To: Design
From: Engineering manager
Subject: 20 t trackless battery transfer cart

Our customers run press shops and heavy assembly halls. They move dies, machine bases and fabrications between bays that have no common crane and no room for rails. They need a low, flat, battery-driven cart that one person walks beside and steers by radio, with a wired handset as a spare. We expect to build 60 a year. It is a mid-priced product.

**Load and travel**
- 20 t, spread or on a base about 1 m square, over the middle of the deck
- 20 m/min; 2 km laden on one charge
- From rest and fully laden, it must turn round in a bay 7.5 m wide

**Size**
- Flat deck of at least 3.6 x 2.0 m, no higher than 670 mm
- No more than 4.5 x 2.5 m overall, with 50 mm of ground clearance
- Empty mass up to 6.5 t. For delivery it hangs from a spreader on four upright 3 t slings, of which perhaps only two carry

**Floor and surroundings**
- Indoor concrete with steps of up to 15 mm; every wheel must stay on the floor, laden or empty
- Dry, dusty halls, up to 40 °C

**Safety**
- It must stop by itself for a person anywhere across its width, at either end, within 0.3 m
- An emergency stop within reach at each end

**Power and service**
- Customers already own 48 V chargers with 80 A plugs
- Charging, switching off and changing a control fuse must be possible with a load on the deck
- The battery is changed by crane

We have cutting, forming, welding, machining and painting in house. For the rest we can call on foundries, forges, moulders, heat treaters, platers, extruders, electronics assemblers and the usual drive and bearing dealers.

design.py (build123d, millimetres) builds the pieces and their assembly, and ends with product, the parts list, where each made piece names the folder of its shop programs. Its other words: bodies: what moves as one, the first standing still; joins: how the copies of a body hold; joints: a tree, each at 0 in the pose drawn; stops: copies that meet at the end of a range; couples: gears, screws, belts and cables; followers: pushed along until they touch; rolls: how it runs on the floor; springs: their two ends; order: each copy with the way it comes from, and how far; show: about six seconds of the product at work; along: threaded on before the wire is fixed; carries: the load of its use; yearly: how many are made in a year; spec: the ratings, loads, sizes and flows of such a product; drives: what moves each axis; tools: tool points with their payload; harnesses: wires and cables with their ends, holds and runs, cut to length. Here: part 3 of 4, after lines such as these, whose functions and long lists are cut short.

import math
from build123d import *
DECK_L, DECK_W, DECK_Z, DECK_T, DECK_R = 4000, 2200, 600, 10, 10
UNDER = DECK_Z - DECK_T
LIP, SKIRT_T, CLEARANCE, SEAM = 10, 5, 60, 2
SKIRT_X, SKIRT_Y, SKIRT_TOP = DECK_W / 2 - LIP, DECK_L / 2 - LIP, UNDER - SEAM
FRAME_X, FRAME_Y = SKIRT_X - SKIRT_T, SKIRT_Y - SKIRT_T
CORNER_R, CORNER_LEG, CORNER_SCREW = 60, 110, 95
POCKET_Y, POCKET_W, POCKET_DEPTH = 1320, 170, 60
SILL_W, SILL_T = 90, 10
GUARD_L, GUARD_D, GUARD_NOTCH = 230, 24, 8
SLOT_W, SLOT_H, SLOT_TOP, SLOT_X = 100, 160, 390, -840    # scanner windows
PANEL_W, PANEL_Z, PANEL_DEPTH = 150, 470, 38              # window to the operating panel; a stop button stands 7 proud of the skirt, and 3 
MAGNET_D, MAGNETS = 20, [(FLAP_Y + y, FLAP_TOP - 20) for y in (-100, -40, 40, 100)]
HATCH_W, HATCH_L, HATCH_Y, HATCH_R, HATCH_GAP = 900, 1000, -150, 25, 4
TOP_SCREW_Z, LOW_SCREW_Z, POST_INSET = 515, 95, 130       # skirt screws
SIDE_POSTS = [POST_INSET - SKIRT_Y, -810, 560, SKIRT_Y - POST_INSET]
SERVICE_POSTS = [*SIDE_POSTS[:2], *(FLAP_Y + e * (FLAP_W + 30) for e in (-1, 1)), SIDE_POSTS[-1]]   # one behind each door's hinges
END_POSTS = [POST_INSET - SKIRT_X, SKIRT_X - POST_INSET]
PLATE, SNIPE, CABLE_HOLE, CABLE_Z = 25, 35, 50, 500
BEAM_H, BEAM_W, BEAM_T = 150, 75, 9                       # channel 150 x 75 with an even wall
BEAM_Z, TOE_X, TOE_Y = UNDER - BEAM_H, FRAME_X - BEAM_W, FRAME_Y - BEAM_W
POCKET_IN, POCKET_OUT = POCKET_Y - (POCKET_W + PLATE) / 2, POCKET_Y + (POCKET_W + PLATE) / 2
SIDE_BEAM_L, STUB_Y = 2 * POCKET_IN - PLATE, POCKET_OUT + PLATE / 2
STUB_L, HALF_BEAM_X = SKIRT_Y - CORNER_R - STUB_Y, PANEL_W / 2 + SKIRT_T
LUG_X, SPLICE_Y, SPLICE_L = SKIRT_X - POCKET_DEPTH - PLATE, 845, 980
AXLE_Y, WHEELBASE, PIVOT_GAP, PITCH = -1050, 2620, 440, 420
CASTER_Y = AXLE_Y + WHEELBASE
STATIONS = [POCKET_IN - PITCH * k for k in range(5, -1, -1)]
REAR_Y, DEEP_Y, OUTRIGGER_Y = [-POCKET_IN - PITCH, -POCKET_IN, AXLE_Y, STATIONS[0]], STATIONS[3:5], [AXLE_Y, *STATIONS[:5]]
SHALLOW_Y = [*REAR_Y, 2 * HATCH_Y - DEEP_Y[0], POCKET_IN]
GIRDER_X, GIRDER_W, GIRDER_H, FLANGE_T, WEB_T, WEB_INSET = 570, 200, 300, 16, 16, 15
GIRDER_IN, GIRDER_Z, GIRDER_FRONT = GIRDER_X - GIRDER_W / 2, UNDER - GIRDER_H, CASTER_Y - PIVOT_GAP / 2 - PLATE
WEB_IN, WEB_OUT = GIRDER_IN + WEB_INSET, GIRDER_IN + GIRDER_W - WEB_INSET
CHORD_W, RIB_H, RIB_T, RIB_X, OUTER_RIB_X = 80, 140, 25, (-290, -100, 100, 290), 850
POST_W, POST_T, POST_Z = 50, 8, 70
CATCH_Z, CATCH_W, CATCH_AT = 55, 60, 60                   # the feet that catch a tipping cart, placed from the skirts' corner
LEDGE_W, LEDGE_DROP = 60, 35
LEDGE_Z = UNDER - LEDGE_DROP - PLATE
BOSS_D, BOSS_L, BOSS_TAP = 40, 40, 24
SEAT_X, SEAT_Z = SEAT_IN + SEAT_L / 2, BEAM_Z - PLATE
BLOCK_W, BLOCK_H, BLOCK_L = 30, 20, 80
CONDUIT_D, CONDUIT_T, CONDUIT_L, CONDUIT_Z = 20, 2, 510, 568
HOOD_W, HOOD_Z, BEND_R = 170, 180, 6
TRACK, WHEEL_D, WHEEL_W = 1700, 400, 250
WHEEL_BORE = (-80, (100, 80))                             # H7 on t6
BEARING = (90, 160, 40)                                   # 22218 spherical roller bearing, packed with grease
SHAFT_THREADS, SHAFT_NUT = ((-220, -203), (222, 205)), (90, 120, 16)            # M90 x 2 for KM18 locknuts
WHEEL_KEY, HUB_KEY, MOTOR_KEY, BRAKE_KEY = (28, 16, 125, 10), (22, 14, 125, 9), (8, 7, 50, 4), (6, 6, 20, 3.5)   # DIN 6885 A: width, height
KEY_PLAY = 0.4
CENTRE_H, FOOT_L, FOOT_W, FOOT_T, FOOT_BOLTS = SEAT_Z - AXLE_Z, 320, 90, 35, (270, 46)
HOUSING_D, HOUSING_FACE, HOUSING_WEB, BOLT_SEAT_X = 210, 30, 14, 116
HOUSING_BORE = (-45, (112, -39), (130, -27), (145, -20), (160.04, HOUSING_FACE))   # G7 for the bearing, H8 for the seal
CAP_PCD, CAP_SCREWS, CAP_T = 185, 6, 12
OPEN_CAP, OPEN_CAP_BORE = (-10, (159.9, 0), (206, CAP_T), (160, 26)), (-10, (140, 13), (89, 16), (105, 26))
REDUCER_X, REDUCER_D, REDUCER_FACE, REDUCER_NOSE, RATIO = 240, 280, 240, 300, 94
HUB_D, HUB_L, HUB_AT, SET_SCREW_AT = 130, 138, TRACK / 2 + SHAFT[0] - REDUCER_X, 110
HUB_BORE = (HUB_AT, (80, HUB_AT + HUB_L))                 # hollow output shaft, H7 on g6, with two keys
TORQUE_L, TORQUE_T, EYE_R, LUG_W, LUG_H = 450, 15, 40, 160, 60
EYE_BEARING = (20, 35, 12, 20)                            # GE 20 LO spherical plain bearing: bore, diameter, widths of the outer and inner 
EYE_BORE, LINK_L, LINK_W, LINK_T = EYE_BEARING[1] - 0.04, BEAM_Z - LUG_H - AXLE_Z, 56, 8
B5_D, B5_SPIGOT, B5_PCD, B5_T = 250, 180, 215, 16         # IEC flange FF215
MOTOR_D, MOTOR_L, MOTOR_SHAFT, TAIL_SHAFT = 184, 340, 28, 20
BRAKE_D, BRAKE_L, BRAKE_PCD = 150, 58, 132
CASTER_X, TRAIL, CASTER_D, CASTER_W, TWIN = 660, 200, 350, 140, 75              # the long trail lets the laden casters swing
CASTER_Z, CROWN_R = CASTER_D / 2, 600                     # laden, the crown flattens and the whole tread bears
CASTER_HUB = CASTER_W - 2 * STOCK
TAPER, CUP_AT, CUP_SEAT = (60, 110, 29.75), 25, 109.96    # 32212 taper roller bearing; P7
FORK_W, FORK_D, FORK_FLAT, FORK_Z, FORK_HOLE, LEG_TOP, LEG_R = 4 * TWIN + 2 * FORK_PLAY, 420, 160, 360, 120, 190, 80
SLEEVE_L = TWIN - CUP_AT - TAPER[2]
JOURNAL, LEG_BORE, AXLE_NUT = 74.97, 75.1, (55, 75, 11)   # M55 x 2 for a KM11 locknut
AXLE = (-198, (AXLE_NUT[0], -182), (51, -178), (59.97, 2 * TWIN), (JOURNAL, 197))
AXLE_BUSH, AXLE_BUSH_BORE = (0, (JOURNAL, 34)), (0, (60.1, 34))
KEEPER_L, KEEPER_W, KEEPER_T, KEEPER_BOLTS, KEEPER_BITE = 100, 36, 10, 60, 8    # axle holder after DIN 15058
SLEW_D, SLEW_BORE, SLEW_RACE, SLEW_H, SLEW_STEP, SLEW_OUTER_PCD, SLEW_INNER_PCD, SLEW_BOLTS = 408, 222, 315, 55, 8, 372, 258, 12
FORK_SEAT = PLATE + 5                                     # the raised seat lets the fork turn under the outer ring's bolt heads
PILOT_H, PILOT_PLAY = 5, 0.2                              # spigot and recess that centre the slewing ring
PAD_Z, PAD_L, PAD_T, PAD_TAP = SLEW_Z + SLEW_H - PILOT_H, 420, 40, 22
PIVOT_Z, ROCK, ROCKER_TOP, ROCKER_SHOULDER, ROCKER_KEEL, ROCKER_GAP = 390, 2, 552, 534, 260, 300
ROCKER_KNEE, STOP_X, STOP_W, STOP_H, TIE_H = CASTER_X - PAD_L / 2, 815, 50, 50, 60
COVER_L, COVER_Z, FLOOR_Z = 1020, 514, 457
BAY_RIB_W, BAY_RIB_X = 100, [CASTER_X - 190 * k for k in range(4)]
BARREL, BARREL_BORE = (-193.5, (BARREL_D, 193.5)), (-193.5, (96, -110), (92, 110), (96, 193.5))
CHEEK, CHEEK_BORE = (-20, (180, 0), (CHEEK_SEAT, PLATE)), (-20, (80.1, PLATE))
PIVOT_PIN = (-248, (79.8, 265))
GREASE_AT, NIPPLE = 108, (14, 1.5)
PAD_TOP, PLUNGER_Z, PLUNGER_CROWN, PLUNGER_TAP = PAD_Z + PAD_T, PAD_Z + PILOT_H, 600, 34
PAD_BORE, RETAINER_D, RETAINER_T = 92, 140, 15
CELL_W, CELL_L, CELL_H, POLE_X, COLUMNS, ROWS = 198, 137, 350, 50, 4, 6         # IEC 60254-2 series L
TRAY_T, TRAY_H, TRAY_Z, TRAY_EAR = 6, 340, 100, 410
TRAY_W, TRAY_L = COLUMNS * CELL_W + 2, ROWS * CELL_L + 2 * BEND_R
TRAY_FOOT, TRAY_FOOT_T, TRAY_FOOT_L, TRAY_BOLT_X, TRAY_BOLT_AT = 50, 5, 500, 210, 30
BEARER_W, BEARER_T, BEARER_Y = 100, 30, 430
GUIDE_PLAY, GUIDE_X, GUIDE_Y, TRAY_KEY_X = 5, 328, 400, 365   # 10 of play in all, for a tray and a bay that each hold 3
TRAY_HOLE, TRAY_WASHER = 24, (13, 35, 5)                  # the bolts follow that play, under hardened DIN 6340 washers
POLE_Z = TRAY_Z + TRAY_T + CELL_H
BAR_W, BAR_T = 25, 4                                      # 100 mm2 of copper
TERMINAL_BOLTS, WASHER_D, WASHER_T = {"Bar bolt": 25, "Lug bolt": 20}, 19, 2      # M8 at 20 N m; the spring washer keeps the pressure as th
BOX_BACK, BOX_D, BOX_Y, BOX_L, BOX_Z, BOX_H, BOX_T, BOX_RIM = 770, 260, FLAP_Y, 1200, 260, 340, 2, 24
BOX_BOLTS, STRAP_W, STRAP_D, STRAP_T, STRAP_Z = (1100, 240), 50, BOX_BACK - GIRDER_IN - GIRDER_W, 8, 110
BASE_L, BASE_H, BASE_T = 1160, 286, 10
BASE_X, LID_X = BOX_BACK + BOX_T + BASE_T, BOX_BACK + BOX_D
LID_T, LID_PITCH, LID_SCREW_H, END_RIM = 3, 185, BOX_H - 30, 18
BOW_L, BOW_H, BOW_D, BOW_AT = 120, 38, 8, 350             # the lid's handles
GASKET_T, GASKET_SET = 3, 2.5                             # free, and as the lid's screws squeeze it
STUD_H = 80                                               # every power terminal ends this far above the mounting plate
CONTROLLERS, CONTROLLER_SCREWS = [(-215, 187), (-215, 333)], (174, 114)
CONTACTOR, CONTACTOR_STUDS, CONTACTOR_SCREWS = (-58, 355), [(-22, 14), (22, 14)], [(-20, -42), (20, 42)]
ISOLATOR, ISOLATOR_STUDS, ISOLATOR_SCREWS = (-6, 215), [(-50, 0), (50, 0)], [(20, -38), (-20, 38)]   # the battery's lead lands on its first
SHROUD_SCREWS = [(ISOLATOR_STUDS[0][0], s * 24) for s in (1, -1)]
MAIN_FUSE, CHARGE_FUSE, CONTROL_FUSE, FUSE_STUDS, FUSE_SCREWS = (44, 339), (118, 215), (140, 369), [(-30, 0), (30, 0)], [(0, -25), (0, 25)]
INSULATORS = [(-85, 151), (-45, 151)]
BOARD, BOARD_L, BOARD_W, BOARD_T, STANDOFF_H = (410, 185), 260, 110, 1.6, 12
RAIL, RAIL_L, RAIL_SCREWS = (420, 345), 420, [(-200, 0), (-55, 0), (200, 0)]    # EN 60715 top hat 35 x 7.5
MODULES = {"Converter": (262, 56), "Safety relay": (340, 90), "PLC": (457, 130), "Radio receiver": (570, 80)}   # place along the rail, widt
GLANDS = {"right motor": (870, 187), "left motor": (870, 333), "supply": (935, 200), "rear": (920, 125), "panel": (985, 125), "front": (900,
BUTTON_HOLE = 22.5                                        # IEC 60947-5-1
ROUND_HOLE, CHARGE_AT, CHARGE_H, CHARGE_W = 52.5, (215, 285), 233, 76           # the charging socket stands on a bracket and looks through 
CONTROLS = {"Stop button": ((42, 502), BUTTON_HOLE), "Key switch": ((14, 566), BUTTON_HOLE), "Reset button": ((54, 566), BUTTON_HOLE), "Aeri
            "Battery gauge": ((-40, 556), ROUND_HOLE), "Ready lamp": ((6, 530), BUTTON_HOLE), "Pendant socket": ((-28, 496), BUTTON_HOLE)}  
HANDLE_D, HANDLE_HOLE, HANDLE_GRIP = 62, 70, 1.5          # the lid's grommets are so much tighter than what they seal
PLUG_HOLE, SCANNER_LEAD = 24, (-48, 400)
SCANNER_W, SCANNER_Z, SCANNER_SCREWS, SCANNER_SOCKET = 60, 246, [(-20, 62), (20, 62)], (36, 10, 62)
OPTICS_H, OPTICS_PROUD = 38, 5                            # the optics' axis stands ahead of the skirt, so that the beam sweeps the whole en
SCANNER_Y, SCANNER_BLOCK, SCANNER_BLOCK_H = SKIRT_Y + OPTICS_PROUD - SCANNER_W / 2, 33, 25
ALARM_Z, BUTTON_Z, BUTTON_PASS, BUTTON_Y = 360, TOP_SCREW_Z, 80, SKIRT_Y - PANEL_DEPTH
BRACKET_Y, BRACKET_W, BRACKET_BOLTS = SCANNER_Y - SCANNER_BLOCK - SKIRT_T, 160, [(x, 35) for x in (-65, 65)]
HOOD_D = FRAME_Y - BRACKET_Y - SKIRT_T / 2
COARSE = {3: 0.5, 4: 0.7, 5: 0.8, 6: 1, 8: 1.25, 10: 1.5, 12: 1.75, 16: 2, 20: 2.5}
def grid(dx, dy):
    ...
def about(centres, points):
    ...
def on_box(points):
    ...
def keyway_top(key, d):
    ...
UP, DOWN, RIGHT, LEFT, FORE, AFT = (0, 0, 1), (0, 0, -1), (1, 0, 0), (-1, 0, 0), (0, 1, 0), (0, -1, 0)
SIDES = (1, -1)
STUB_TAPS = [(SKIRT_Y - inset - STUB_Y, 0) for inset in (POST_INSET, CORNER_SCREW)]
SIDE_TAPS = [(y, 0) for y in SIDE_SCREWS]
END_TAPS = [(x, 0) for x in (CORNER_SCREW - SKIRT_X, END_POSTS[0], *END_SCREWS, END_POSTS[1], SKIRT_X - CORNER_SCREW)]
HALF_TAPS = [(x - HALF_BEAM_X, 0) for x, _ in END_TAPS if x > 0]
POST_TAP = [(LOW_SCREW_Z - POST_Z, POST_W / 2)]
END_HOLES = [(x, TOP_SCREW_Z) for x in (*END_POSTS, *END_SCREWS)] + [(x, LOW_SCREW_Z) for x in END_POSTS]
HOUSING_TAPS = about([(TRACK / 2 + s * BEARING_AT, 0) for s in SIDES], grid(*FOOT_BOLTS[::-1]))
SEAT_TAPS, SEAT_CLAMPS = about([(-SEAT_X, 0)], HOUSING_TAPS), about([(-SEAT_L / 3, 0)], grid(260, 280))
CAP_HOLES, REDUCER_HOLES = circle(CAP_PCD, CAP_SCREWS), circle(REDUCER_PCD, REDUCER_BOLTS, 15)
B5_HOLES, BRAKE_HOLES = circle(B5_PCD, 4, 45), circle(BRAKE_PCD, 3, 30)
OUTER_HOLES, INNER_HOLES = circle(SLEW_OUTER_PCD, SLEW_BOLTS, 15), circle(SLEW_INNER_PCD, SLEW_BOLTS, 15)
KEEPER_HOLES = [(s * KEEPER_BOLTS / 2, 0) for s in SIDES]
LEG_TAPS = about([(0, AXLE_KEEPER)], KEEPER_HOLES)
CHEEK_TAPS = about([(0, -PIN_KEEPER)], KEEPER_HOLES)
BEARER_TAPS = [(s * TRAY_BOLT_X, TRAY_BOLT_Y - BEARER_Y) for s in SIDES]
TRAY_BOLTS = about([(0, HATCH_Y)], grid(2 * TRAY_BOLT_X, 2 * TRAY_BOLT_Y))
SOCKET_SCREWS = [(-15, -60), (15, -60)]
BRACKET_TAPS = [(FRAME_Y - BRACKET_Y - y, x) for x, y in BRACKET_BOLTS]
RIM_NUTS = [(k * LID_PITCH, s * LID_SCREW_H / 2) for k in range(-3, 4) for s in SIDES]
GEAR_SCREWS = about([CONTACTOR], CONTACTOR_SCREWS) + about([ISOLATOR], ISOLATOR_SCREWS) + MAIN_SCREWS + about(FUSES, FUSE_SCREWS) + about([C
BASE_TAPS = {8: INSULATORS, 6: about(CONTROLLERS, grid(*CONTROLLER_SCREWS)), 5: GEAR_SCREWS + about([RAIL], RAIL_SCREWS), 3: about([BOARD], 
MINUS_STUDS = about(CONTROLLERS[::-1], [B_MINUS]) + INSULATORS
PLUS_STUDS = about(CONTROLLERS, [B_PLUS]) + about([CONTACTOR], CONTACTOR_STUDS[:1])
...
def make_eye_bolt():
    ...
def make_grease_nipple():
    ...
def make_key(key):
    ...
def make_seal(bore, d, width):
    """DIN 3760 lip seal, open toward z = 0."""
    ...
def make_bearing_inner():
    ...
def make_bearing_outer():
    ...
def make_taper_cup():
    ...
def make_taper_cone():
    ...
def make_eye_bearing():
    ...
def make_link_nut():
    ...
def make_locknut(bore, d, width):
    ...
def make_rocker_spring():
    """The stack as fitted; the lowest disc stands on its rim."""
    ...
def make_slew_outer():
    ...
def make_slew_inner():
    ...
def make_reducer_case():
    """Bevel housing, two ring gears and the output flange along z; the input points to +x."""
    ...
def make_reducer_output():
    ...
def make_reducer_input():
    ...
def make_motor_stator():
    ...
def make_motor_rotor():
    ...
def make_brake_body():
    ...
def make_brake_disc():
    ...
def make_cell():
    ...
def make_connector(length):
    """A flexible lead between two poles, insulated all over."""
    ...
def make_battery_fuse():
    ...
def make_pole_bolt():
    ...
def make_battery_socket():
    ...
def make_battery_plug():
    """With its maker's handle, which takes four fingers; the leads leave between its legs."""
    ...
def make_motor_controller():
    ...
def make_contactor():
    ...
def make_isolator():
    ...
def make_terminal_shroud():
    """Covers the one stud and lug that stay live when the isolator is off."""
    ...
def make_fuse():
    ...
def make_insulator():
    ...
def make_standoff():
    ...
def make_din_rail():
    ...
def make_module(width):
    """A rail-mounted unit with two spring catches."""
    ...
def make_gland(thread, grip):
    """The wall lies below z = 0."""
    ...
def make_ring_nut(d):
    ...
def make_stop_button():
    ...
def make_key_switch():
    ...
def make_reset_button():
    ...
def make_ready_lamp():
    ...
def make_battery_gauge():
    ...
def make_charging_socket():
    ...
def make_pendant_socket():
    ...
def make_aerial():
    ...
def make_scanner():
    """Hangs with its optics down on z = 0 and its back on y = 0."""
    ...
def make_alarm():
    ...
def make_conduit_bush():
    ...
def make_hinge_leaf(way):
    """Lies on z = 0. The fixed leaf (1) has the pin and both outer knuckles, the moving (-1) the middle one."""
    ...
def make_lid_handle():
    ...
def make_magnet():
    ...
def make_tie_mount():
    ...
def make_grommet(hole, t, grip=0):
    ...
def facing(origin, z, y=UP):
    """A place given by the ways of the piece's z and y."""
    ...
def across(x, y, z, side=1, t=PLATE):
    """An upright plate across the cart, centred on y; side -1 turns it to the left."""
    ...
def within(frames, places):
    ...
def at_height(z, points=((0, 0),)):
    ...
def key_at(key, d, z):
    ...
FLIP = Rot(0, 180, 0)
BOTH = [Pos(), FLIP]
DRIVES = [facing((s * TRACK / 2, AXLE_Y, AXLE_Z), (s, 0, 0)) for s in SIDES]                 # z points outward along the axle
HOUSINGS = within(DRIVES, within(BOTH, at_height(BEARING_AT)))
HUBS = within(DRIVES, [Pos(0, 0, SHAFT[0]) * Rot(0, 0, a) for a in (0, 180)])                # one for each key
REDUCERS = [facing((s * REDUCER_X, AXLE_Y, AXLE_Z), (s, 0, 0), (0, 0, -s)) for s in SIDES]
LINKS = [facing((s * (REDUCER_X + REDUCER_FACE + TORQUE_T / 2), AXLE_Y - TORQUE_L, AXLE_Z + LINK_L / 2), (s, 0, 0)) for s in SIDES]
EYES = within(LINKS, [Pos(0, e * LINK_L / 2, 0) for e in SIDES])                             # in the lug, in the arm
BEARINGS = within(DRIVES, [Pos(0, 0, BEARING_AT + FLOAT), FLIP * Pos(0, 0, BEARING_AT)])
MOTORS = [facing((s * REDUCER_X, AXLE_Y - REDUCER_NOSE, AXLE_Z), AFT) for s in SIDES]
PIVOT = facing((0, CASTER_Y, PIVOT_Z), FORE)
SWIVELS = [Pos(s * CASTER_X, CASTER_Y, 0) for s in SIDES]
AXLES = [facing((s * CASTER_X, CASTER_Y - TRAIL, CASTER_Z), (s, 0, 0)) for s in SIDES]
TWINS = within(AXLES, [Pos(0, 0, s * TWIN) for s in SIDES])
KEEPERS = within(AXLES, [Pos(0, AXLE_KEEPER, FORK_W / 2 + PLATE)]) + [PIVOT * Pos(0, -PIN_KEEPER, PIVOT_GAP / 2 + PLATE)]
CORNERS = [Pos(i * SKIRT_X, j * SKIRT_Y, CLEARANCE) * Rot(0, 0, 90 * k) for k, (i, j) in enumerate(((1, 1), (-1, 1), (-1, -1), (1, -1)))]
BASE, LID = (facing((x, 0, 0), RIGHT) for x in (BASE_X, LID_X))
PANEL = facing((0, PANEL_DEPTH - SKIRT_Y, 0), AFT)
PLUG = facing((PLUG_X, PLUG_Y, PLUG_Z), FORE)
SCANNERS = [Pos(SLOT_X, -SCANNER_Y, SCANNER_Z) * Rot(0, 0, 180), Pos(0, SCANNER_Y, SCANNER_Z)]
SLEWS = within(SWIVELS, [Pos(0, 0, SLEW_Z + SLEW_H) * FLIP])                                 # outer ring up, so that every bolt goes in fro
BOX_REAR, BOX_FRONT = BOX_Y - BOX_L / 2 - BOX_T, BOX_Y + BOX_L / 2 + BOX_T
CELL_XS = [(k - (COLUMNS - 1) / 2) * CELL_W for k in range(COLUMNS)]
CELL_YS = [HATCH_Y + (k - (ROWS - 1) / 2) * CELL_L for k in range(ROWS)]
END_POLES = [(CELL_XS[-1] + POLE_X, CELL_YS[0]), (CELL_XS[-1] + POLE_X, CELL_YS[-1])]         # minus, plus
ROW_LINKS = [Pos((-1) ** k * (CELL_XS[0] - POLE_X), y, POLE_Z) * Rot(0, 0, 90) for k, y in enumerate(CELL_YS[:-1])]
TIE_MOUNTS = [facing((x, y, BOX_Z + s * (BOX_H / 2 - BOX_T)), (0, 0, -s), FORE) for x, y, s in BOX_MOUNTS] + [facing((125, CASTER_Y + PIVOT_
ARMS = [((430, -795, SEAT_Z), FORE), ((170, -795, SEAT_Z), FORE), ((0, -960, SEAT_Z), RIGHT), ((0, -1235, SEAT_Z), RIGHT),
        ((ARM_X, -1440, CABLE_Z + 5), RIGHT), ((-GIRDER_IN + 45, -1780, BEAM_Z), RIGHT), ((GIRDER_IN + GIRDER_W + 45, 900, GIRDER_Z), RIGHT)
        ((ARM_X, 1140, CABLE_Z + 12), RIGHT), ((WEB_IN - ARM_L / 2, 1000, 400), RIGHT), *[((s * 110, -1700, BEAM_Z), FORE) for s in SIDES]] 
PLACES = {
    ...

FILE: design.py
    "End screw": [facing((x, e * SKIRT_Y, z), (0, e, 0)) for e in SIDES for x, z in END_HOLES + [(s * (SKIRT_X - CORNER_SCREW), TOP_SCREW_Z) for s in SIDES]],
    "Edge guard": [facing((s * DECK_W / 2, e * POCKET_Y, DECK_Z - GUARD_D / 2), (0, -s, 0)) for s in SIDES for e in SIDES],
    "Girder top": [facing((s * GIRDER_X, 0, UNDER - FLANGE_T / 2), FORE) for s in SIDES],
    "Girder belly": [facing((s * GIRDER_X, 0, GIRDER_Z + FLANGE_T / 2), RIGHT) for s in SIDES],
    "Girder web": [facing((s * x - WEB_T / 2, 0, GIRDER_Z + FLANGE_T / 2), RIGHT) for s in SIDES for x in (WEB_IN + WEB_T / 2, WEB_OUT - WEB_T / 2)],
    "Diaphragm": [across(s * GIRDER_X, y, UNDER - GIRDER_H / 2, t=WEB_T) for s in SIDES for y in STATIONS[1:5]],
    "Cross member": [across(0, y, UNDER) for y in SHALLOW_Y],
    "Deep cross member": [across(0, y, UNDER) for y in DEEP_Y],
    "Cross chord": [facing((0, y, GIRDER_Z + FLANGE_T / 2), RIGHT) for y in DEEP_Y],
    "Outrigger": [across(s * WEB_OUT, y, TOP_SCREW_Z, s) for s in SIDES for y in OUTRIGGER_Y],
    "Pocket wall": [across(s * WEB_OUT, y, TOP_SCREW_Z, s) for s in SIDES for y in (POCKET_IN, -POCKET_IN, -POCKET_OUT)],
    "Lifting lug": [facing((s * (SKIRT_X - POCKET_DEPTH), e * POCKET_Y, UNDER), (-s, 0, 0)) for s in SIDES for e in SIDES],
    "Trunnion": [facing((s * (SKIRT_X - POCKET_DEPTH), e * POCKET_Y, TOP_SCREW_Z), (s, 0, 0)) for s in SIDES for e in SIDES],
    "Pocket end": [Pos(s * (FRAME_X + LUG_X) / 2, POCKET_OUT, BEAM_Z) for s in SIDES],
    "Splice bar": [facing((s * (FRAME_X - BEAM_W / 2 - 7), SPLICE_Y, BEAM_Z - PLATE / 2), FORE) for s in SIDES],
    "Pocket sill": [facing((s * (LUG_X + SILL_W / 2), e * POCKET_Y, BEAM_Z + SILL_T / 2), FORE) for s in SIDES for e in SIDES],
    "Pivot beam": [across(0, CASTER_Y - (PIVOT_GAP + PLATE) / 2, PIVOT_Z)],
    "Outer pivot beam": [across(0, CASTER_Y + (PIVOT_GAP + PLATE) / 2, PIVOT_Z)],
    "Cheek": within([PIVOT], within(BOTH, at_height(PIVOT_GAP / 2))),
    "Side beam": [facing((s * FRAME_X, 0, TOP_SCREW_Z), FORE, (-s, 0, 0)) for s in SIDES],
    "Corner beam": [facing((s * FRAME_X, e * STUB_Y, TOP_SCREW_Z), (0, e, 0), (-s, 0, 0)) for s in SIDES for e in SIDES],
    "Half beam": [facing((s * HALF_BEAM_X, -FRAME_Y, TOP_SCREW_Z), (s, 0, 0), FORE) for s in SIDES],
    "End beam": [facing((0, FRAME_Y, TOP_SCREW_Z), RIGHT, AFT)],
    "Deck rib": [facing((x, y + PLATE / 2, UNDER - RIB_H / 2), FORE) for x, y in [(x, y) for y in (REAR_Y[0], *DEEP_Y) for x in RIB_X] + [(s * OUTER_RIB_X, y) for s in SIDES for y in STATIONS[:5]]],
    "Gusset": [facing((s * RIB_X[2], GIRDER_FRONT, TOP_SCREW_Z), AFT) for s in SIDES],
    "Skirt post": [facing((x, y, POST_Z), UP, way) * Pos(-POST_W / 2, 0, 0) for s in SIDES for x, y, way in
                   [(s * FRAME_X, y, (-s, 0, 0)) for y in (SERVICE_POSTS if s > 0 else SIDE_POSTS)] + [(s * END_POSTS[1], e * FRAME_Y, (0, -e, 0)) for e in SIDES]],
    "Foot plate": within(CORNERS, at_height(BEAM_Z - PLATE - CLEARANCE)),
    "Corner foot": within(CORNERS, at_height(CATCH_Z - CLEARANCE, [(-CATCH_AT, -CATCH_AT)])),
    "Side ledge": [facing((s * (WEB_IN - LEDGE_W / 2), HATCH_Y, LEDGE_Z + PLATE / 2), FORE) for s in SIDES],
    "Drive seat": [facing((s * SEAT_X, AXLE_Y, SEAT_Z), UP, (0, s, 0)) for s in SIDES],
    "Shear block": within(HOUSINGS, [Pos(e * (FOOT_L / 2 + 0.3 + BLOCK_W / 2), CENTRE_H - BLOCK_H / 2, 0) for e in SIDES]),

    "Rocker stop": [facing((s * STOP_X, CASTER_Y, UNDER - STOP_H / 2), FORE) for s in SIDES],
    "Bay rib": [facing((s * x, CASTER_Y, UNDER - PLATE / 2), FORE) for s in SIDES for x in BAY_RIB_X],
    "Cable arm": [facing(point, DOWN, way) for point, way in ARMS],
    "Conduit": [facing((0, CASTER_Y, CONDUIT_Z), FORE)],
    "Grommet": [across(0, y, CABLE_Z) for y in (*REAR_Y, POCKET_IN)],
    "Conduit bush": within([facing((0, CASTER_Y, CONDUIT_Z), FORE)], within(BOTH, at_height(CONDUIT_L / 2))),
    "Small grommet": [across(SLOT_X + SCANNER_LEAD[0], HOOD_D - FRAME_Y, SCANNER_LEAD[1], t=SKIRT_T)],
    "Panel recess": [facing((0, -TOE_Y, PANEL_Z), AFT)],
    "Operating panel": [PANEL * Pos(0, 0, -SKIRT_T)],
    "Button plate": [facing((0, BUTTON_Y - SKIRT_T, BUTTON_Z), FORE)],
    **{name: [PANEL * Pos(*place)] + [facing((0, BUTTON_Y, BUTTON_Z), FORE)] * (name == "Stop button") for name, (place, _) in CONTROLS.items()},
    "Scanner bracket": [facing((0, BRACKET_Y, BEAM_Z), RIGHT)],
    "Bracket screw": [Pos(x, BRACKET_Y + y, BEAM_Z - SKIRT_T) * FLIP for x, y in BRACKET_BOLTS],
    "Scanner": SCANNERS,
    "Scanner block": within(SCANNERS, [facing((0, 0, 0), AFT)]),
    "Scanner guard": within(SCANNERS, at_height(OPTICS_H)),
    "Scanner screw": within(SCANNERS, [facing((x, -SCANNER_BLOCK - SKIRT_T, z), AFT) for x, z in SCANNER_SCREWS]),
    "Scanner hood": [Pos(SLOT_X, -FRAME_Y, HOOD_Z)],
    "Alarm": [facing((SLOT_X, SCANNER_BLOCK - SCANNER_Y, ALARM_Z), AFT)],

    "Drive core": DRIVES,
    "Drive tread": DRIVES,
    "Drive shaft": DRIVES,
    "Wheel spacer": DRIVES,
    "Wheel key": within(DRIVES, [key_at(WHEEL_KEY, WHEEL_BORE[1][0], 0)]),
    "Bearing housing": HOUSINGS,
    "Housing seal": within(HOUSINGS, [Pos(0, 0, HOUSING_BORE[2][1]) * FLIP]),
    "Bearing inner": BEARINGS,
    "Bearing outer": BEARINGS,
    "Locknut": within(BEARINGS, at_height(BEARING[2] / 2)),
    "Blind cap": within(HOUSINGS[0::2], at_height(HOUSING_FACE)),
    "Open cap": within(HOUSINGS[1::2], at_height(HOUSING_FACE)),
    "Cap seal": within(HOUSINGS[1::2], at_height(HOUSING_FACE + OPEN_CAP_BORE[2][1])),
    "Cap screw": within(HOUSINGS, at_height(HOUSING_FACE + CAP_T, CAP_HOLES)),
    "Housing bolt": [Pos(s * x, AXLE_Y + y, SEAT_Z - FOOT_T) * FLIP for s in SIDES for x, y in HOUSING_TAPS],
    "Hub key": within(HUBS, [key_at(HUB_KEY, HUB_BORE[1][0], HUB_L / 2)]),
    "Set screw": within(HUBS, [facing((0, keyway_top(HUB_KEY, HUB_BORE[1][0]) - KEY_PLAY + SCREWS["Set screw"][2], SET_SCREW_AT), FORE)]),
    "Reducer case": REDUCERS,
    "Reducer output": within(DRIVES, at_height(REDUCER_X - TRACK / 2)),
    "Reducer input": MOTORS,
    "Reducer bolt": within(REDUCERS, at_height(REDUCER_FACE + TORQUE_T, REDUCER_HOLES)),
    "Torque arm": within(REDUCERS, [Pos(TORQUE_L, 0, REDUCER_FACE) * Rot(0, 0, 180)]),
    "Torque lug": within(EYES[0::2], at_height(-TORQUE_T / 2)),
    "Eye bearing": EYES,
    "Torque link": within(LINKS, within(BOTH, at_height(EYE_BEARING[3] / 2))),
    "Link bolt": within(EYES, at_height(EYE_BEARING[3] / 2 + LINK_T)),
    "Link nut": within(EYES, [FLIP * Pos(0, 0, EYE_BEARING[3] / 2 + LINK_T)]),
    "Motor stator": MOTORS,
    "Motor rotor": MOTORS,
    "Motor key": within(MOTORS, [key_at(MOTOR_KEY, MOTOR_SHAFT, -32)]),
    "Motor bolt": within(MOTORS, at_height(B5_T, B5_HOLES)),
    "Brake body": within(MOTORS, at_height(MOTOR_L)),
    "Brake disc": within(MOTORS, at_height(MOTOR_L)),
    "Brake key": within(MOTORS, [key_at(BRAKE_KEY, TAIL_SHAFT, MOTOR_L + 15)]),
    "Brake screw": within(MOTORS, at_height(MOTOR_L + BRAKE_L, BRAKE_HOLES)),

    "Rocker web": within([PIVOT], within(BOTH, at_height(ROCKER_GAP / 2))),
    "Rocker cover": [Pos(0, CASTER_Y, COVER_Z)],
    "Rocker floor": [Pos(0, CASTER_Y, FLOOR_Z)],
    "Rocker tie": [facing((s * (COVER_L + RIB_T) / 2, CASTER_Y, PAD_Z + PAD_T), FORE) for s in SIDES],
    "Rocker pad": within(SWIVELS, at_height(PAD_Z)),
    "Rocker spring": within(SWIVELS, at_height(PAD_TOP)),
    "Plunger": within(SWIVELS, at_height(PLUNGER_Z)),
    "Plunger bush": within(SWIVELS, at_height(PLUNGER_Z)),
    "Plunger retainer": within(SWIVELS, at_height(PLUNGER_Z - RETAINER_T)),
    "Plunger bolt": within(SWIVELS, [Pos(0, 0, PLUNGER_Z - RETAINER_T) * FLIP]),
    "Rocker barrel": [PIVOT],
    "Pivot bush": within([PIVOT], within(BOTH, at_height(BARREL[1][1]))),
    "Pivot pin": [PIVOT],
    "Grease nipple": [PIVOT * Pos(0, 0, PIVOT_PIN[1][1])],
    "Keeper": KEEPERS,
    "Keeper bolt": within(KEEPERS, at_height(KEEPER_T, KEEPER_HOLES)),
    "Slew outer": SLEWS,
    "Slew inner": SLEWS,
    "Fork bolt": within(SLEWS, at_height(SLEW_H + FORK_SEAT, INNER_HOLES)),
    "Pad bolt": within(SLEWS, at_height(SLEW_H - SLEW_STEP, OUTER_HOLES)),
    "Fork plate": within(SWIVELS, at_height(FORK_Z)),
    "Fork leg": [facing((s * (CASTER_X + e * (FORK_W + PLATE) / 2) - PLATE / 2, CASTER_Y - TRAIL, CASTER_Z), RIGHT) for s in SIDES for e in SIDES],
    "Caster axle": AXLES,
    "Axle bush": within(AXLES, [FLIP * Pos(0, 0, 2 * TWIN)]),
    "Axle nut": within(AXLES, [FLIP * Pos(0, 0, 2 * TWIN + AXLE_BUSH[1][1])]),
    "Cone spacer": TWINS,
    "Caster core": TWINS,
    "Caster tread": TWINS,
    "Taper cup": within(TWINS, within(BOTH, at_height(CUP_AT))),
    "Taper cone": within(TWINS, within(BOTH, at_height(CUP_AT))),
    "Caster seal": within(TWINS, within(BOTH, at_height(CASTER_HUB / 2 - 11))),
    "Caster sleeve": within(TWINS, within(BOTH, at_height(TWIN - SLEEVE_L))),

    "Bearer": [facing((0, HATCH_Y + e * BEARER_Y, TRAY_Z), (e, 0, 0)) for e in SIDES],
    "Bearer hanger": [Pos(s * (GIRDER_IN - FLANGE_T / 2), HATCH_Y + e * BEARER_Y, TRAY_Z) for s in SIDES for e in SIDES],
    "Tray": [facing((0, HATCH_Y, TRAY_Z), RIGHT)],
    "Tray end": [facing((s * TRAY_W / 2, HATCH_Y, TRAY_Z), (s, 0, 0)) for s in SIDES],
    "Tray foot": [facing((0, HATCH_Y + e * (TRAY_L / 2 + TRAY_T), TRAY_Z), (e, 0, 0)) for e in SIDES],
    "Tray guide": [across(s * (TRAY_W / 2 + TRAY_T + GUIDE_PLAY), HATCH_Y + e * GUIDE_Y, TRAY_Z, s, FLANGE_T) for e in SIDES for s in SIDES]
                  + [facing((x - e * FLANGE_T / 2, HATCH_Y + e * (TRAY_L / 2 + TRAY_T + GUIDE_PLAY), TRAY_Z), (e, 0, 0)) for x, e in ((GUIDE_X, 1), (-GUIDE_X, 1), (TRAY_KEY_X, -1), (-TRAY_KEY_X, -1))],
    "Tray key": [facing((TRAY_KEY_X, HATCH_Y + TRAY_L / 2 + TRAY_T, TRAY_Z + 35), FORE)],
    "Tray packer": [facing((0, HATCH_Y + e * TRAY_L / 2, TRAY_Z + TRAY_H / 2), (0, -e, 0)) for e in SIDES],
    "Tray washer": at_height(TRAY_Z + TRAY_FOOT_T, TRAY_BOLTS),
    "Tray bolt": at_height(TRAY_Z + TRAY_FOOT_T + TRAY_WASHER[2], TRAY_BOLTS),
    "Cell": [Pos(x, y, TRAY_Z + TRAY_T) * Rot(0, 0, 180 * k) for k, y in enumerate(CELL_YS) for x in CELL_XS],   # every other row is turned, so that all are in series
    "Cell link": at_height(POLE_Z, [(x + POLE_X, y) for y in CELL_YS for x in CELL_XS[:-1]]),
    "Row link": ROW_LINKS[:2] + ROW_LINKS[3:],
    "Battery fuse": ROW_LINKS[2:3],
    "Pole bolt": at_height(POLE_Z, END_POLES) + at_height(POLE_Z + BAR_T, [p for y in CELL_YS for x in CELL_XS for s in SIDES if (p := (x + s * POLE_X, y)) not in END_POLES]),
    "Socket pad": [PLUG * Pos(0, 0, -PLATE)],
    "Battery socket": [PLUG],
    "Battery plug": [PLUG],
    "Charging plate": [facing((BASE_X, *CHARGE_AT), AFT)],
    "Charging socket": [BASE * Pos(*CHARGE_AT, CHARGE_H)],
    "Socket screw": within([PLUG], at_height(33, SOCKET_SCREWS)),

    "Box strap": [Pos(BOX_BACK, BOX_Y + e * BOX_BOLTS[0] / 2, BOX_Z) for e in SIDES],
    "Box shell": [facing((BOX_BACK, BOX_Y, BOX_Z), AFT)],
    "Box rear end": [facing((BOX_BACK, BOX_REAR + BOX_T, BOX_Z), AFT)],
    "Box front end": [facing((BOX_BACK, BOX_FRONT, BOX_Z), AFT)],
    "Clinch nut": [LID * Pos(BOX_Y + u, BOX_Z + v, -BOX_T) * FLIP for u, v in RIM_NUTS],
    "Motor gland": [facing((GLANDS[name][0], BOX_REAR, GLANDS[name][1]), AFT) for name in ("right motor", "left motor")],
    **{f"{name.title()} gland": [facing((GLANDS[name][0], BOX_REAR, GLANDS[name][1]), AFT)] for name in ("supply", "rear", "panel")},
    "Front gland": [facing((GLANDS["front"][0], BOX_FRONT, GLANDS["front"][1]), FORE)],
    "Tie mount": TIE_MOUNTS,
    "Mounting plate": [BASE * Pos(BOX_Y, BOX_Z, -BASE_T)],
    "Box bolt": within([BASE], at_height(0, about([(BOX_Y, BOX_Z)], grid(*BOX_BOLTS)))),
    "Motor controller": within([BASE], at_height(0, CONTROLLERS)),
    "Controller screw": within([BASE], at_height(8, BASE_TAPS[6])),
    "Contactor": [BASE * Pos(*CONTACTOR)],
    "Isolator": [BASE * Pos(*ISOLATOR)],
    "Terminal shroud": [BASE * Pos(*ISOLATOR, STUD_H - 10)],
    "Shroud screw": within([BASE], at_height(STUD_H - 8, about([ISOLATOR], SHROUD_SCREWS))),
    "Main fuse": [BASE * Pos(*MAIN_FUSE) * Rot(0, 0, 90)],
    "Charge fuse": [BASE * Pos(*CHARGE_FUSE)],
    "Control fuse": [BASE * Pos(*CONTROL_FUSE)],
    "Switchgear screw": within([BASE], at_height(5, GEAR_SCREWS)),
    "Insulator": within([BASE], at_height(0, INSULATORS)),
    "Minus bar": [BASE * Pos(*MINUS_STUDS[0], STUD_H)],
    "Plus bar": [BASE * Pos(*PLUS_STUDS[0], STUD_H)],
    "Switched bar": [BASE * Pos(*SWITCHED_STUDS[0], STUD_H)],
    "Feed bar": [BASE * Pos(*FEED_STUDS[0], STUD_H)],
    "Bar bolt": within([BASE], at_height(STUD_H + BAR_T, MINUS_STUDS + PLUS_STUDS + SWITCHED_STUDS + FEED_STUDS)),
    "Lug bolt": within([BASE], at_height(STUD_H, LUG_STUDS)),
    "Standoff": within([BASE], at_height(0, BASE_TAPS[3])),
    "Interface board": [BASE * Pos(*BOARD, STANDOFF_H)],
    "Board screw": within([BASE], at_height(STANDOFF_H + BOARD_T, BASE_TAPS[3])),
    "DIN rail": [BASE * Pos(*RAIL)],
    "Rail screw": within([BASE], at_height(1, about([RAIL], RAIL_SCREWS))),
    **{name: [BASE * Pos(y, RAIL[1])] for name, (y, _) in MODULES.items()},
    "Box rim": [LID * Pos(BOX_Y + e * (BOX_L - END_RIM) / 2, BOX_Z, -BOX_T) for e in SIDES],
    "Lid gasket": [LID * Pos(BOX_Y, BOX_Z)],
    "Box lid": [LID * Pos(BOX_Y, BOX_Z, GASKET_SET)],
    "Lid handle": within([LID], at_height(GASKET_SET + LID_T, [(BOX_Y + e * BOW_AT, BOX_Z) for e in SIDES])),
    "Lid grommet": within([LID], at_height(GASKET_SET, [ISOLATOR, CHARGE_AT])),
    "Lid screw": within([LID], at_height(GASKET_SET + LID_T, about([(BOX_Y, BOX_Z)], RIM_NUTS))),
}
BARRELS = {"Motor gland": GLAND_SIZES["power"][0], **{f"{name.title()} gland": GLAND_SIZES[name][0] for name in ("supply", "rear", "panel", "front")},
           "Alarm": int(BUTTON_HOLE), **{name: int(hole) for name, (_, hole) in CONTROLS.items()}, "Charging socket": int(ROUND_HOLE)}
NUT_OF = {}                                               # the ring nut behind each gland and panel part
for name, d in BARRELS.items():
    for n, place in enumerate(PLACES[name], 1):
        nuts = PLACES.setdefault(f"Ring nut M{d}", [])
        nuts.append(place * Pos(0, 0, -BOX_T if "gland" in name else -SKIRT_T))
        NUT_OF[f"{name}-{n}"] = f"Ring nut M{d}-{len(nuts)}"


def copies(name, piece):
    return [place * piece for place in PLACES[name]]


if __name__ == "__main__":
    assembly = Compound(children=[
        *copies("Deck", make_deck()),  # Deck
        *copies("Hatch", make_hatch()),  # Hatch
        *copies("Hatch rib", make_hatch_rib()),  # Hatch rib
        *copies("Hatch boss", make_hatch_boss()),  # Hatch boss
        *copies("Eye bolt", make_eye_bolt()),  # Eye bolt
        *copies("Side skirt", make_side_skirt()),  # Side skirt
        *copies("Service skirt", make_service_skirt()),  # Service skirt
        *copies("Flap", make_flap()),  # Flap
        *copies("Magnet", make_magnet()),  # Magnet
        *copies("Fixed leaf", make_hinge_leaf(1)),  # Fixed leaf
        *copies("Moving leaf", make_hinge_leaf(-1)),  # Moving leaf
        *copies("Drive end skirt", make_drive_end_skirt()),  # Drive end skirt
        *copies("Caster end skirt", make_caster_end_skirt()),  # Caster end skirt
        *copies("Corner cover", make_corner_cover()),  # Corner cover
        *copies("Side screw", make_button_screw(*SCREWS["Side screw"][1:])),  # Side screw
        *copies("End screw", make_button_screw(*SCREWS["End screw"][1:])),  # End screw
        *copies("Edge guard", make_edge_guard()),  # Edge guard
        *copies("Girder top", make_girder_top()),  # Girder top
        *copies("Girder belly", make_girder_belly()),  # Girder belly
        *copies("Girder web", make_girder_web()),  # Girder web
        *copies("Diaphragm", make_diaphragm()),  # Diaphragm
        *copies("Cross member", make_cross_member()),  # Cross member
        *copies("Deep cross member", make_deep_cross_member()),  # Deep cross member
        *copies("Cross chord", make_cross_chord()),  # Cross chord
        *copies("Outrigger", make_outrigger()),  # Outrigger
        *copies("Pocket wall", make_pocket_wall()),  # Pocket wall
        *copies("Lifting lug", make_lifting_lug()),  # Lifting lug
        *copies("Trunnion", make_trunnion()),  # Trunnion
        *copies("Pocket end", make_pocket_end()),  # Pocket end
        *copies("Splice bar", make_splice_bar()),  # Splice bar
        *copies("Pocket sill", make_pocket_sill()),  # Pocket sill
        *copies("Pivot beam", make_pivot_beam()),  # Pivot beam
        *copies("Outer pivot beam", make_outer_pivot_beam()),  # Outer pivot beam
        *copies("Cheek", make_cheek()),  # Cheek
        *copies("Side beam", make_side_beam()),  # Side beam
        *copies("Corner beam", make_corner_beam()),  # Corner beam
        *copies("Half beam", make_half_beam()),  # Half beam
        *copies("End beam", make_end_beam()),  # End beam
        *copies("Deck rib", make_deck_rib()),  # Deck rib
        *copies("Gusset", make_gusset()),  # Gusset
        *copies("Skirt post", make_skirt_post()),  # Skirt post
        *copies("Foot plate", make_foot_plate()),  # Foot plate
        *copies("Corner foot", make_corner_foot()),  # Corner foot
        *copies("Side ledge", make_side_ledge()),  # Side ledge
        *copies("Drive seat", make_drive_seat()),  # Drive seat
        *copies("Shear block", make_shear_block()),  # Shear block
        *copies("Rocker stop", make_rocker_stop()),  # Rocker stop
        *copies("Bay rib", make_bay_rib()),  # Bay rib
        *copies("Cable arm", make_cable_arm()),  # Cable arm
        *copies("Conduit", make_conduit()),  # Conduit
        *copies("Grommet", make_grommet(CABLE_HOLE, PLATE)),  # Grommet
        *copies("Conduit bush", make_conduit_bush()),  # Conduit bush
        *copies("Small grommet", make_grommet(PLUG_HOLE, SKIRT_T)),  # Small grommet
        *copies("Panel recess", make_panel_recess()),  # Panel recess
        *copies("Operating panel", make_operating_panel()),  # Operating panel
        *copies("Button plate", make_button_plate()),  # Button plate
        *copies("Stop button", make_stop_button()),  # Stop button
        *copies("Key switch", make_key_switch()),  # Key switch
        *copies("Reset button", make_reset_button()),  # Reset button
        *copies("Aerial", make_aerial()),  # Aerial
        *copies("Battery gauge", make_battery_gauge()),  # Battery gauge
        *copies("Ready lamp", make_ready_lamp()),  # Ready lamp
        *copies("Pendant socket", make_pendant_socket()),  # Pendant socket
        *copies("Scanner bracket", make_scanner_bracket()),  # Scanner bracket
        *copies("Bracket screw", make_cap_screw(*SCREWS["Bracket screw"][1:])),  # Bracket screw
        *copies("Scanner", make_scanner()),  # Scanner
        *copies("Scanner block", make_scanner_block()),  # Scanner block
        *copies("Scanner guard", make_scanner_guard()),  # Scanner guard
        *copies("Scanner screw", make_cap_screw(*SCREWS["Scanner screw"][1:])),  # Scanner screw
        *copies("Scanner hood", make_scanner_hood()),  # Scanner hood
        *copies("Alarm", make_alarm()),  # Alarm
        *copies("Drive core", make_drive_core()),  # Drive core
        *copies("Drive tread", make_drive_tread()),  # Drive tread
        *copies("Drive shaft", make_drive_shaft()),  # Drive shaft
        *copies("Wheel spacer", make_wheel_spacer()),  # Wheel spacer
        *copies("Wheel key", make_key(WHEEL_KEY)),  # Wheel key
        *copies("Bearing housing", make_bearing_housing()),  # Bearing housing
        *copies("Housing seal", make_seal(105, 130, 12)),  # Housing seal
        *copies("Bearing inner", make_bearing_inner()),  # Bearing inner
        *copies("Bearing outer", make_bearing_outer()),  # Bearing outer
        *copies("Locknut", make_locknut(*SHAFT_NUT)),  # Locknut
        *copies("Blind cap", make_blind_cap()),  # Blind cap
        *copies("Open cap", make_open_cap()),  # Open cap
        *copies("Cap seal", make_seal(85, 105, 10)),  # Cap seal
        *copies("Cap screw", make_cap_screw(*SCREWS["Cap screw"][1:])),  # Cap screw
        *copies("Housing bolt", make_cap_screw(*SCREWS["Housing bolt"][1:])),  # Housing bolt
        *copies("Hub key", make_key(HUB_KEY)),  # Hub key
        *copies("Set screw", make_set_screw(*SCREWS["Set screw"][1:])),  # Set screw
        *copies("Reducer case", make_reducer_case()),  # Reducer case
        *copies("Reducer output", make_reducer_output()),  # Reducer output
        *copies("Reducer input", make_reducer_input()),  # Reducer input
        *copies("Reducer bolt", make_cap_screw(*SCREWS["Reducer bolt"][1:])),  # Reducer bolt
        *copies("Torque arm", make_torque_arm()),  # Torque arm
        *copies("Torque lug", make_torque_lug()),  # Torque lug
        *copies("Eye bearing", make_eye_bearing()),  # Eye bearing
        *copies("Torque link", make_torque_link()),  # Torque link
        *copies("Link bolt", make_cap_screw(*SCREWS["Link bolt"][1:])),  # Link bolt
        *copies("Link nut", make_link_nut()),  # Link nut
        *copies("Motor stator", make_motor_stator()),  # Motor stator
        *copies("Motor rotor", make_motor_rotor()),  # Motor rotor
        *copies("Motor key", make_key(MOTOR_KEY)),  # Motor key
        *copies("Motor bolt", make_cap_screw(*SCREWS["Motor bolt"][1:])),  # Motor bolt
        *copies("Brake body", make_brake_body()),  # Brake body
        *copies("Brake disc", make_brake_disc()),  # Brake disc
        *copies("Brake key", make_key(BRAKE_KEY)),  # Brake key
        *copies("Brake screw", make_cap_screw(*SCREWS["Brake screw"][1:])),  # Brake screw
        *copies("Rocker web", make_rocker_web()),  # Rocker web
        *copies("Rocker cover", make_rocker_cover()),  # Rocker cover
        *copies("Rocker floor", make_rocker_floor()),  # Rocker floor
        *copies("Rocker tie", make_rocker_tie()),  # Rocker tie
        *copies("Rocker pad", make_rocker_pad()),  # Rocker pad
        *copies("Rocker spring", make_rocker_spring()),  # Rocker spring
        *copies("Plunger", make_plunger()),  # Plunger
        *copies("Plunger bush", make_plunger_bush()),  # Plunger bush
        *copies("Plunger retainer", make_plunger_retainer()),  # Plunger retainer
        *copies("Plunger bolt", make_hex_bolt(*SCREWS["Plunger bolt"][1:])),  # Plunger bolt
        *copies("Rocker barrel", make_rocker_barrel()),  # Rocker barrel
        *copies("Pivot bush", make_pivot_bush()),  # Pivot bush

        *copies("Pivot pin", make_pivot_pin()),  # Pivot pin
        *copies("Grease nipple", make_grease_nipple()),  # Grease nipple
        *copies("Keeper", make_keeper()),  # Keeper
        *copies("Keeper bolt", make_hex_bolt(*SCREWS["Keeper bolt"][1:])),  # Keeper bolt
        *copies("Slew outer", make_slew_outer()),  # Slew outer
        *copies("Slew inner", make_slew_inner()),  # Slew inner
        *copies("Fork bolt", make_hex_bolt(*SCREWS["Fork bolt"][1:])),  # Fork bolt
        *copies("Pad bolt", make_hex_bolt(*SCREWS["Pad bolt"][1:])),  # Pad bolt
        *copies("Fork plate", make_fork_plate()),  # Fork plate
        *copies("Fork leg", make_fork_leg()),  # Fork leg
        *copies("Caster axle", make_caster_axle()),  # Caster axle
        *copies("Axle bush", make_axle_bush()),  # Axle bush
        *copies("Axle nut", make_locknut(*AXLE_NUT)),  # Axle nut
        *copies("Cone spacer", make_cone_spacer()),  # Cone spacer
        *copies("Caster core", make_caster_core()),  # Caster core
        *copies("Caster tread", make_caster_tread()),  # Caster tread
        *copies("Taper cup", make_taper_cup()),  # Taper cup
        *copies("Taper cone", make_taper_cone()),  # Taper cone
        *copies("Caster seal", make_seal(75, 110, 10)),  # Caster seal
        *copies("Caster sleeve", make_caster_sleeve()),  # Caster sleeve
        *copies("Bearer", make_bearer()),  # Bearer
        *copies("Bearer hanger", make_bearer_hanger()),  # Bearer hanger
        *copies("Tray", make_tray()),  # Tray
        *copies("Tray end", make_tray_end()),  # Tray end
        *copies("Tray foot", make_tray_foot()),  # Tray foot
        *copies("Tray guide", make_tray_guide()),  # Tray guide
        *copies("Tray key", make_tray_key()),  # Tray key
        *copies("Tray packer", make_tray_packer()),  # Tray packer
        *copies("Tray washer", make_washer(*TRAY_WASHER)),  # Tray washer
        *copies("Tray bolt", make_cap_screw(*SCREWS["Tray bolt"][1:])),  # Tray bolt
        *copies("Cell", make_cell()),  # Cell
        *copies("Cell link", make_connector(CELL_W - 2 * POLE_X)),  # Cell link
        *copies("Row link", make_connector(CELL_L)),  # Row link
        *copies("Battery fuse", make_battery_fuse()),  # Battery fuse
        *copies("Pole bolt", make_pole_bolt()),  # Pole bolt
        *copies("Socket pad", make_socket_pad()),  # Socket pad
        *copies("Battery socket", make_battery_socket()),  # Battery socket
        *copies("Battery plug", make_battery_plug()),  # Battery plug
        *copies("Charging plate", make_charging_plate()),  # Charging plate
        *copies("Charging socket", make_charging_socket()),  # Charging socket
        *copies("Socket screw", make_cap_screw(*SCREWS["Socket screw"][1:])),  # Socket screw
        *copies("Box strap", make_box_strap()),  # Box strap
        *copies("Box shell", make_box_shell()),  # Box shell
        *copies("Box rear end", make_box_rear_end()),  # Box rear end
        *copies("Box front end", make_box_front_end()),  # Box front end
        *copies("Clinch nut", make_clinch_nut()),  # Clinch nut
        *copies("Motor gland", make_gland(*GLAND_SIZES["power"])),  # Motor gland
        *copies("Supply gland", make_gland(*GLAND_SIZES["supply"])),  # Supply gland
        *copies("Rear gland", make_gland(*GLAND_SIZES["rear"])),  # Rear gland
        *copies("Panel gland", make_gland(*GLAND_SIZES["panel"])),  # Panel gland
        *copies("Front gland", make_gland(*GLAND_SIZES["front"])),  # Front gland
        *copies("Tie mount", make_tie_mount()),  # Tie mount
        *copies("Mounting plate", make_mounting_plate()),  # Mounting plate
        *copies("Box bolt", make_cap_screw(*SCREWS["Box bolt"][1:])),  # Box bolt
        *copies("Motor controller", make_motor_controller()),  # Motor controller
        *copies("Controller screw", make_cap_screw(*SCREWS["Controller screw"][1:])),  # Controller screw
        *copies("Contactor", make_contactor()),  # Contactor
        *copies("Isolator", make_isolator()),  # Isolator
        *copies("Terminal shroud", make_terminal_shroud()),  # Terminal shroud
        *copies("Shroud screw", make_cap_screw(*SCREWS["Shroud screw"][1:])),  # Shroud screw
        *copies("Main fuse", make_fuse()),  # Main fuse
        *copies("Charge fuse", make_fuse()),  # Charge fuse
        *copies("Control fuse", make_fuse()),  # Control fuse
        *copies("Switchgear screw", make_cap_screw(*SCREWS["Switchgear screw"][1:])),  # Switchgear screw
        *copies("Insulator", make_insulator()),  # Insulator
        *copies("Minus bar", make_minus_bar()),  # Minus bar
        *copies("Plus bar", make_plus_bar()),  # Plus bar
        *copies("Switched bar", make_switched_bar()),  # Switched bar
        *copies("Feed bar", make_feed_bar()),  # Feed bar
        *copies("Bar bolt", make_terminal_bolt(TERMINAL_BOLTS["Bar bolt"])),  # Bar bolt
        *copies("Lug bolt", make_terminal_bolt(TERMINAL_BOLTS["Lug bolt"])),  # Lug bolt
        *copies("Standoff", make_standoff()),  # Standoff
        *copies("Interface board", make_interface_board()),  # Interface board
        *copies("Board screw", make_cap_screw(*SCREWS["Board screw"][1:])),  # Board screw
        *copies("DIN rail", make_din_rail()),  # DIN rail
        *copies("Rail screw", make_cap_screw(*SCREWS["Rail screw"][1:])),  # Rail screw
        *copies("Converter", make_module(MODULES["Converter"][1])),  # Converter
        *copies("Safety relay", make_module(MODULES["Safety relay"][1])),  # Safety relay
        *copies("PLC", make_module(MODULES["PLC"][1])),  # PLC
        *copies("Radio receiver", make_module(MODULES["Radio receiver"][1])),  # Radio receiver
        *copies("Box lid", make_box_lid()),  # Box lid
        *copies("Lid handle", make_lid_handle()),  # Lid handle
        *copies("Box rim", make_box_rim()),  # Box rim
        *copies("Lid gasket", make_lid_gasket()),  # Lid gasket
        *copies("Lid grommet", make_grommet(HANDLE_HOLE, LID_T, HANDLE_GRIP)),  # Lid grommet
        *copies("Lid screw", make_button_screw(*SCREWS["Lid screw"][1:])),  # Lid screw
        *copies("Ring nut M32", make_ring_nut(RING_NUTS["Ring nut M32"])),  # Ring nut M32
        *copies("Ring nut M40", make_ring_nut(RING_NUTS["Ring nut M40"])),  # Ring nut M40
        *copies("Ring nut M25", make_ring_nut(RING_NUTS["Ring nut M25"])),  # Ring nut M25
        *copies("Ring nut M50", make_ring_nut(RING_NUTS["Ring nut M50"])),  # Ring nut M50
        *copies("Ring nut M22", make_ring_nut(RING_NUTS["Ring nut M22"])),  # Ring nut M22
        *copies("Ring nut M10", make_ring_nut(RING_NUTS["Ring nut M10"])),  # Ring nut M10
        *copies("Ring nut M52", make_ring_nut(RING_NUTS["Ring nut M52"])),  # Ring nut M52
    ])


# ================================================================ the product
def every(piece):
    return [f"{piece}-{n + 1}" for n in range(len(PLACES[piece]))]


def share(piece, k, of=2):
    """The copies that belong to unit k of so many; unit 0 is the right one."""
    names = every(piece)
    return names[k * len(names) // of:(k + 1) * len(names) // of]


def one(piece, k, n=0, of=2):
    return share(piece, k, of)[n]


def thread(d, start, end, at=((0, 0),), plane=Plane.XY, male=False, pitch=None):
    return [{"male": male, "d": d, "pitch": pitch or COARSE[d], "from": list(plane.from_local_coords((*p, start))), "to": list(plane.from_local_coords((*p, end)))} for p in at]


S235, S355, SHEET, CAST, C45, CRMO = "mild steel S235", "structural steel S355", "steel DC01", "cast steel", "steel C45", "alloy steel 42CrMo4"
YELLOW, DARK, BLACK, OILED, ZINC = "#f2c200 paint", "#35353a paint", "black paint", "blackened steel", "zinc steel"
MADE = {
    (S235, YELLOW): ["Deck", "Hatch boss", "Side skirt", "Service skirt", "Flap", "Drive end skirt", "Caster end skirt", "Corner cover", "Girder top", "Girder belly",
                     "Girder web", "Diaphragm", "Cross member", "Deep cross member", "Cross chord", "Outrigger", "Pocket wall", "Pocket end", "Pocket sill", "Splice bar", "Side beam",
                     "Corner beam", "Half beam", "End beam", "Deck rib", "Gusset", "Skirt post", "Button plate", "Side ledge", "Shear block", "Rocker stop", "Cable arm", "Conduit",
                     "Bearer", "Bearer hanger", "Tray guide", "Socket pad", "Box strap"],
    (S355, YELLOW): ["Hatch", "Hatch rib", "Lifting lug", "Trunnion", "Pivot beam", "Outer pivot beam", "Cheek", "Drive seat", "Bay rib", "Torque lug", "Foot plate", "Corner foot"],
    (S355, DARK): ["Rocker web", "Rocker cover", "Rocker floor", "Rocker tie", "Rocker pad", "Rocker barrel", "Fork plate", "Fork leg", "Torque arm"],
    (S235, BLACK): ["Panel recess", "Operating panel", "Scanner bracket", "Scanner block", "Scanner guard", "Scanner hood", "Charging plate", "Tray", "Tray end", "Tray foot", "Tray key"],
    (S235, ZINC): ["Keeper", "Torque link", "Plunger retainer"],
    (SHEET, YELLOW): ["Box shell", "Box rear end", "Box front end", "Box rim", "Box lid"],
    (CAST, DARK): ["Drive core", "Caster core", "Bearing housing"],             # the cores are ZG55, quenched and tempered
    (C45, DARK): ["Blind cap", "Open cap"],
    (C45, OILED): ["Wheel spacer", "Caster sleeve", "Cone spacer", "Axle bush"],
    (CRMO, "steel"): ["Drive shaft", "Pivot pin", "Caster axle", "Plunger"],
    ("rubber", "#6f7d3c rubber"): ["Drive tread", "Caster tread"],              # urethane rubber: their process sheets order TREAD_COMPOUND
    (S235, "#6a6c70 paint"): ["Edge guard"],
    ("rubber EPDM", "black rubber"): ["Lid gasket"],
    ("ABS", "black plastic"): ["Tray packer"],
    ("phosphor bronze", "bronze"): ["Pivot bush", "Plunger bush"],
    ("copper", "tin"): ["Minus bar", "Plus bar", "Switched bar", "Feed bar"],
    ("aluminium 6061-T6", "aluminium"): ["Mounting plate"],
    ("FR4", "green plastic"): ["Interface board"],
}
THREADS = {
    "Hatch boss": thread(12, BOSS_L, BOSS_L - BOSS_TAP),
    "Side beam": thread(8, 0, BEAM_T, SIDE_TAPS, Plane.ZX),
    "Corner beam": thread(8, 0, BEAM_T, STUB_TAPS, Plane.ZX),
    "Half beam": thread(8, 0, BEAM_T, HALF_TAPS, Plane.ZX),
    "End beam": thread(8, 0, BEAM_T, END_TAPS, Plane.ZX) + thread(8, -BEAM_H / 2, BEAM_T - BEAM_H / 2, BRACKET_TAPS, Plane.YZ),
    "Skirt post": thread(8, 0, POST_T, POST_TAP, Plane.ZX),
    "Drive seat": thread(20, 0, PLATE, SEAT_TAPS),
    "Cheek": thread(12, PLATE, CHEEK[0], CHEEK_TAPS),
    "Drive shaft": [t for start, end in SHAFT_THREADS for t in thread(90, start, end, male=True, pitch=2)],
    "Bearing housing": thread(10, HOUSING_FACE, HOUSING_FACE - 21, CAP_HOLES),
    "Pivot pin": thread(NIPPLE[0], PIVOT_PIN[1][1], PIVOT_PIN[1][1] - 12, pitch=NIPPLE[1]),
    "Rocker pad": thread(16, PILOT_H, PILOT_H + PAD_TAP, OUTER_HOLES),
    "Plunger": thread(16, 0, PLUNGER_TAP),
    "Caster axle": thread(AXLE_NUT[0], AXLE[0], AXLE[1][1], male=True, pitch=2),
    "Fork leg": thread(12, PLATE, 0, LEG_TAPS),
    "Bearer": thread(12, 0, -BEARER_T, BEARER_TAPS, Plane.ZX),
    "Socket pad": thread(6, PLATE, 0, SOCKET_SCREWS),
    "Box strap": thread(8, 0, -STRAP_T, [(0, s * BOX_BOLTS[1] / 2) for s in SIDES], Plane.YZ),
    "Mounting plate": [t for d, points in BASE_TAPS.items() for t in thread(d, BASE_T, 0, on_box(points))],
}


def bought(name, grams, finish, material="steel", threads=None):
    return {"bought": name, "grams": grams, "finish": finish, "material": material, **({"threads": threads} if threads else {})}


def studs(points):
    return thread(8, STUD_H, STUD_H - 18, points)


REDUCER = "right-angle planetary reducer, one bevel and two planetary stages, 94:1, 6500 N m, 280 across, shaft mounted, hollow output 80 with two keyways, IEC input 250"
MOTOR = "brushless traction motor 48 V 4.5 kW 1500 rpm IP54, 80 N m peak, B5 flange, with Hall encoder"
BRAKE = "spring-applied disc brake 40 N m, 24 V 30 W, with hand release"
ROLLER, TAPERED, SLEW = "spherical roller bearing 22218", "taper roller bearing 32212", "sealed four-point ball slewing bearing 408 x 222 x 55, outer ring with through holes, inner ring tapped"
HINGE = "weld-on steel butt hinge 50 x 40 x 3"
BLUE, PLASTIC = "#2f5d8c paint", "PA6-GF30 V0"
UNITS = {
    "Eye bolt": bought("eye bolt DIN 580 M12", 180, YELLOW, threads=thread(12, 0, -20.5, male=True)),
    "Clinch nut": {"bought": "CLINCH M6"},
    "Tie mount": bought("self-adhesive cable tie mount 25 x 25", 2, "white plastic", "PA6"),
    "Grommet": bought("rubber sleeve grommet 50 x 42", 28, "black rubber", "rubber EPDM"),
    "Small grommet": bought("rubber grommet 24 x 16", 7, "black rubber", "rubber EPDM"),
    "Conduit bush": bought("rubber conduit end bush 20", 2, "black rubber", "rubber EPDM"),
    "Lid grommet": bought("rubber sealing grommet for a 70 hole and a 62 tube", 18, "black rubber", "rubber EPDM"),
    "Fixed leaf": bought(HINGE, 40, YELLOW),
    "Moving leaf": bought(HINGE, 28, YELLOW),
    "Lid handle": bought("weld-on steel bow handle 120 x 38 x 8", 70, YELLOW),
    "Magnet": {"bought": f"MAGNET {MAGNET_D}x{SKIRT_T}"},
    "Axle nut": bought("self-locking slotted nut M55 x 2, KM11 size", 160, "steel", threads=thread(AXLE_NUT[0], 0, AXLE_NUT[2], pitch=2)),
    "Scanner": bought("safety laser scanner 24 V 4 W, 4 m, 270 degrees, slow field and two stop outputs, M8 socket", 250, "#26282c plastic", "aluminium", thread(5, 0, 9, [(z, x) for x, z in SCANNER_SCREWS], Plane.ZX)),
    "Alarm": bought("sound-and-light alarm beacon 24 V 4 W, 22 mm mount, M12 socket", 90, "#4a0d0d plastic", "PC"),
    "Wheel key": bought("parallel key DIN 6885 A 28 x 16 x 125", 420, "steel"),
    "Hub key": bought("parallel key DIN 6885 A 22 x 14 x 125", 290, "steel"),
    "Motor key": bought("parallel key DIN 6885 A 8 x 7 x 50", 21, "steel"),
    "Brake key": bought("parallel key DIN 6885 A 6 x 6 x 20", 5, "steel"),
    "Housing seal": bought("shaft seal DIN 3760 105 x 130 x 12", 75, "black rubber", "rubber NBR"),
    "Cap seal": bought("shaft seal DIN 3760 85 x 105 x 10", 42, "black rubber", "rubber NBR"),
    "Caster seal": bought("shaft seal DIN 3760 75 x 110 x 10", 65, "black rubber", "rubber NBR"),
    "Bearing inner": bought(ROLLER, 2100, "steel"),
    "Bearing outer": bought(ROLLER, 1300, "steel"),
    "Taper cup": bought(TAPERED, 360, "steel"),
    "Taper cone": bought(TAPERED, 800, "steel"),
    "Locknut": bought("self-locking slotted nut M90 x 2, KM18 size", 560, "steel", threads=thread(90, 0, 16, pitch=2)),
    "Slew outer": bought(SLEW, 15000, OILED),
    "Slew inner": bought(SLEW, 13000, OILED, threads=thread(16, SLEW_H, SLEW_H - 32, INNER_HOLES)),
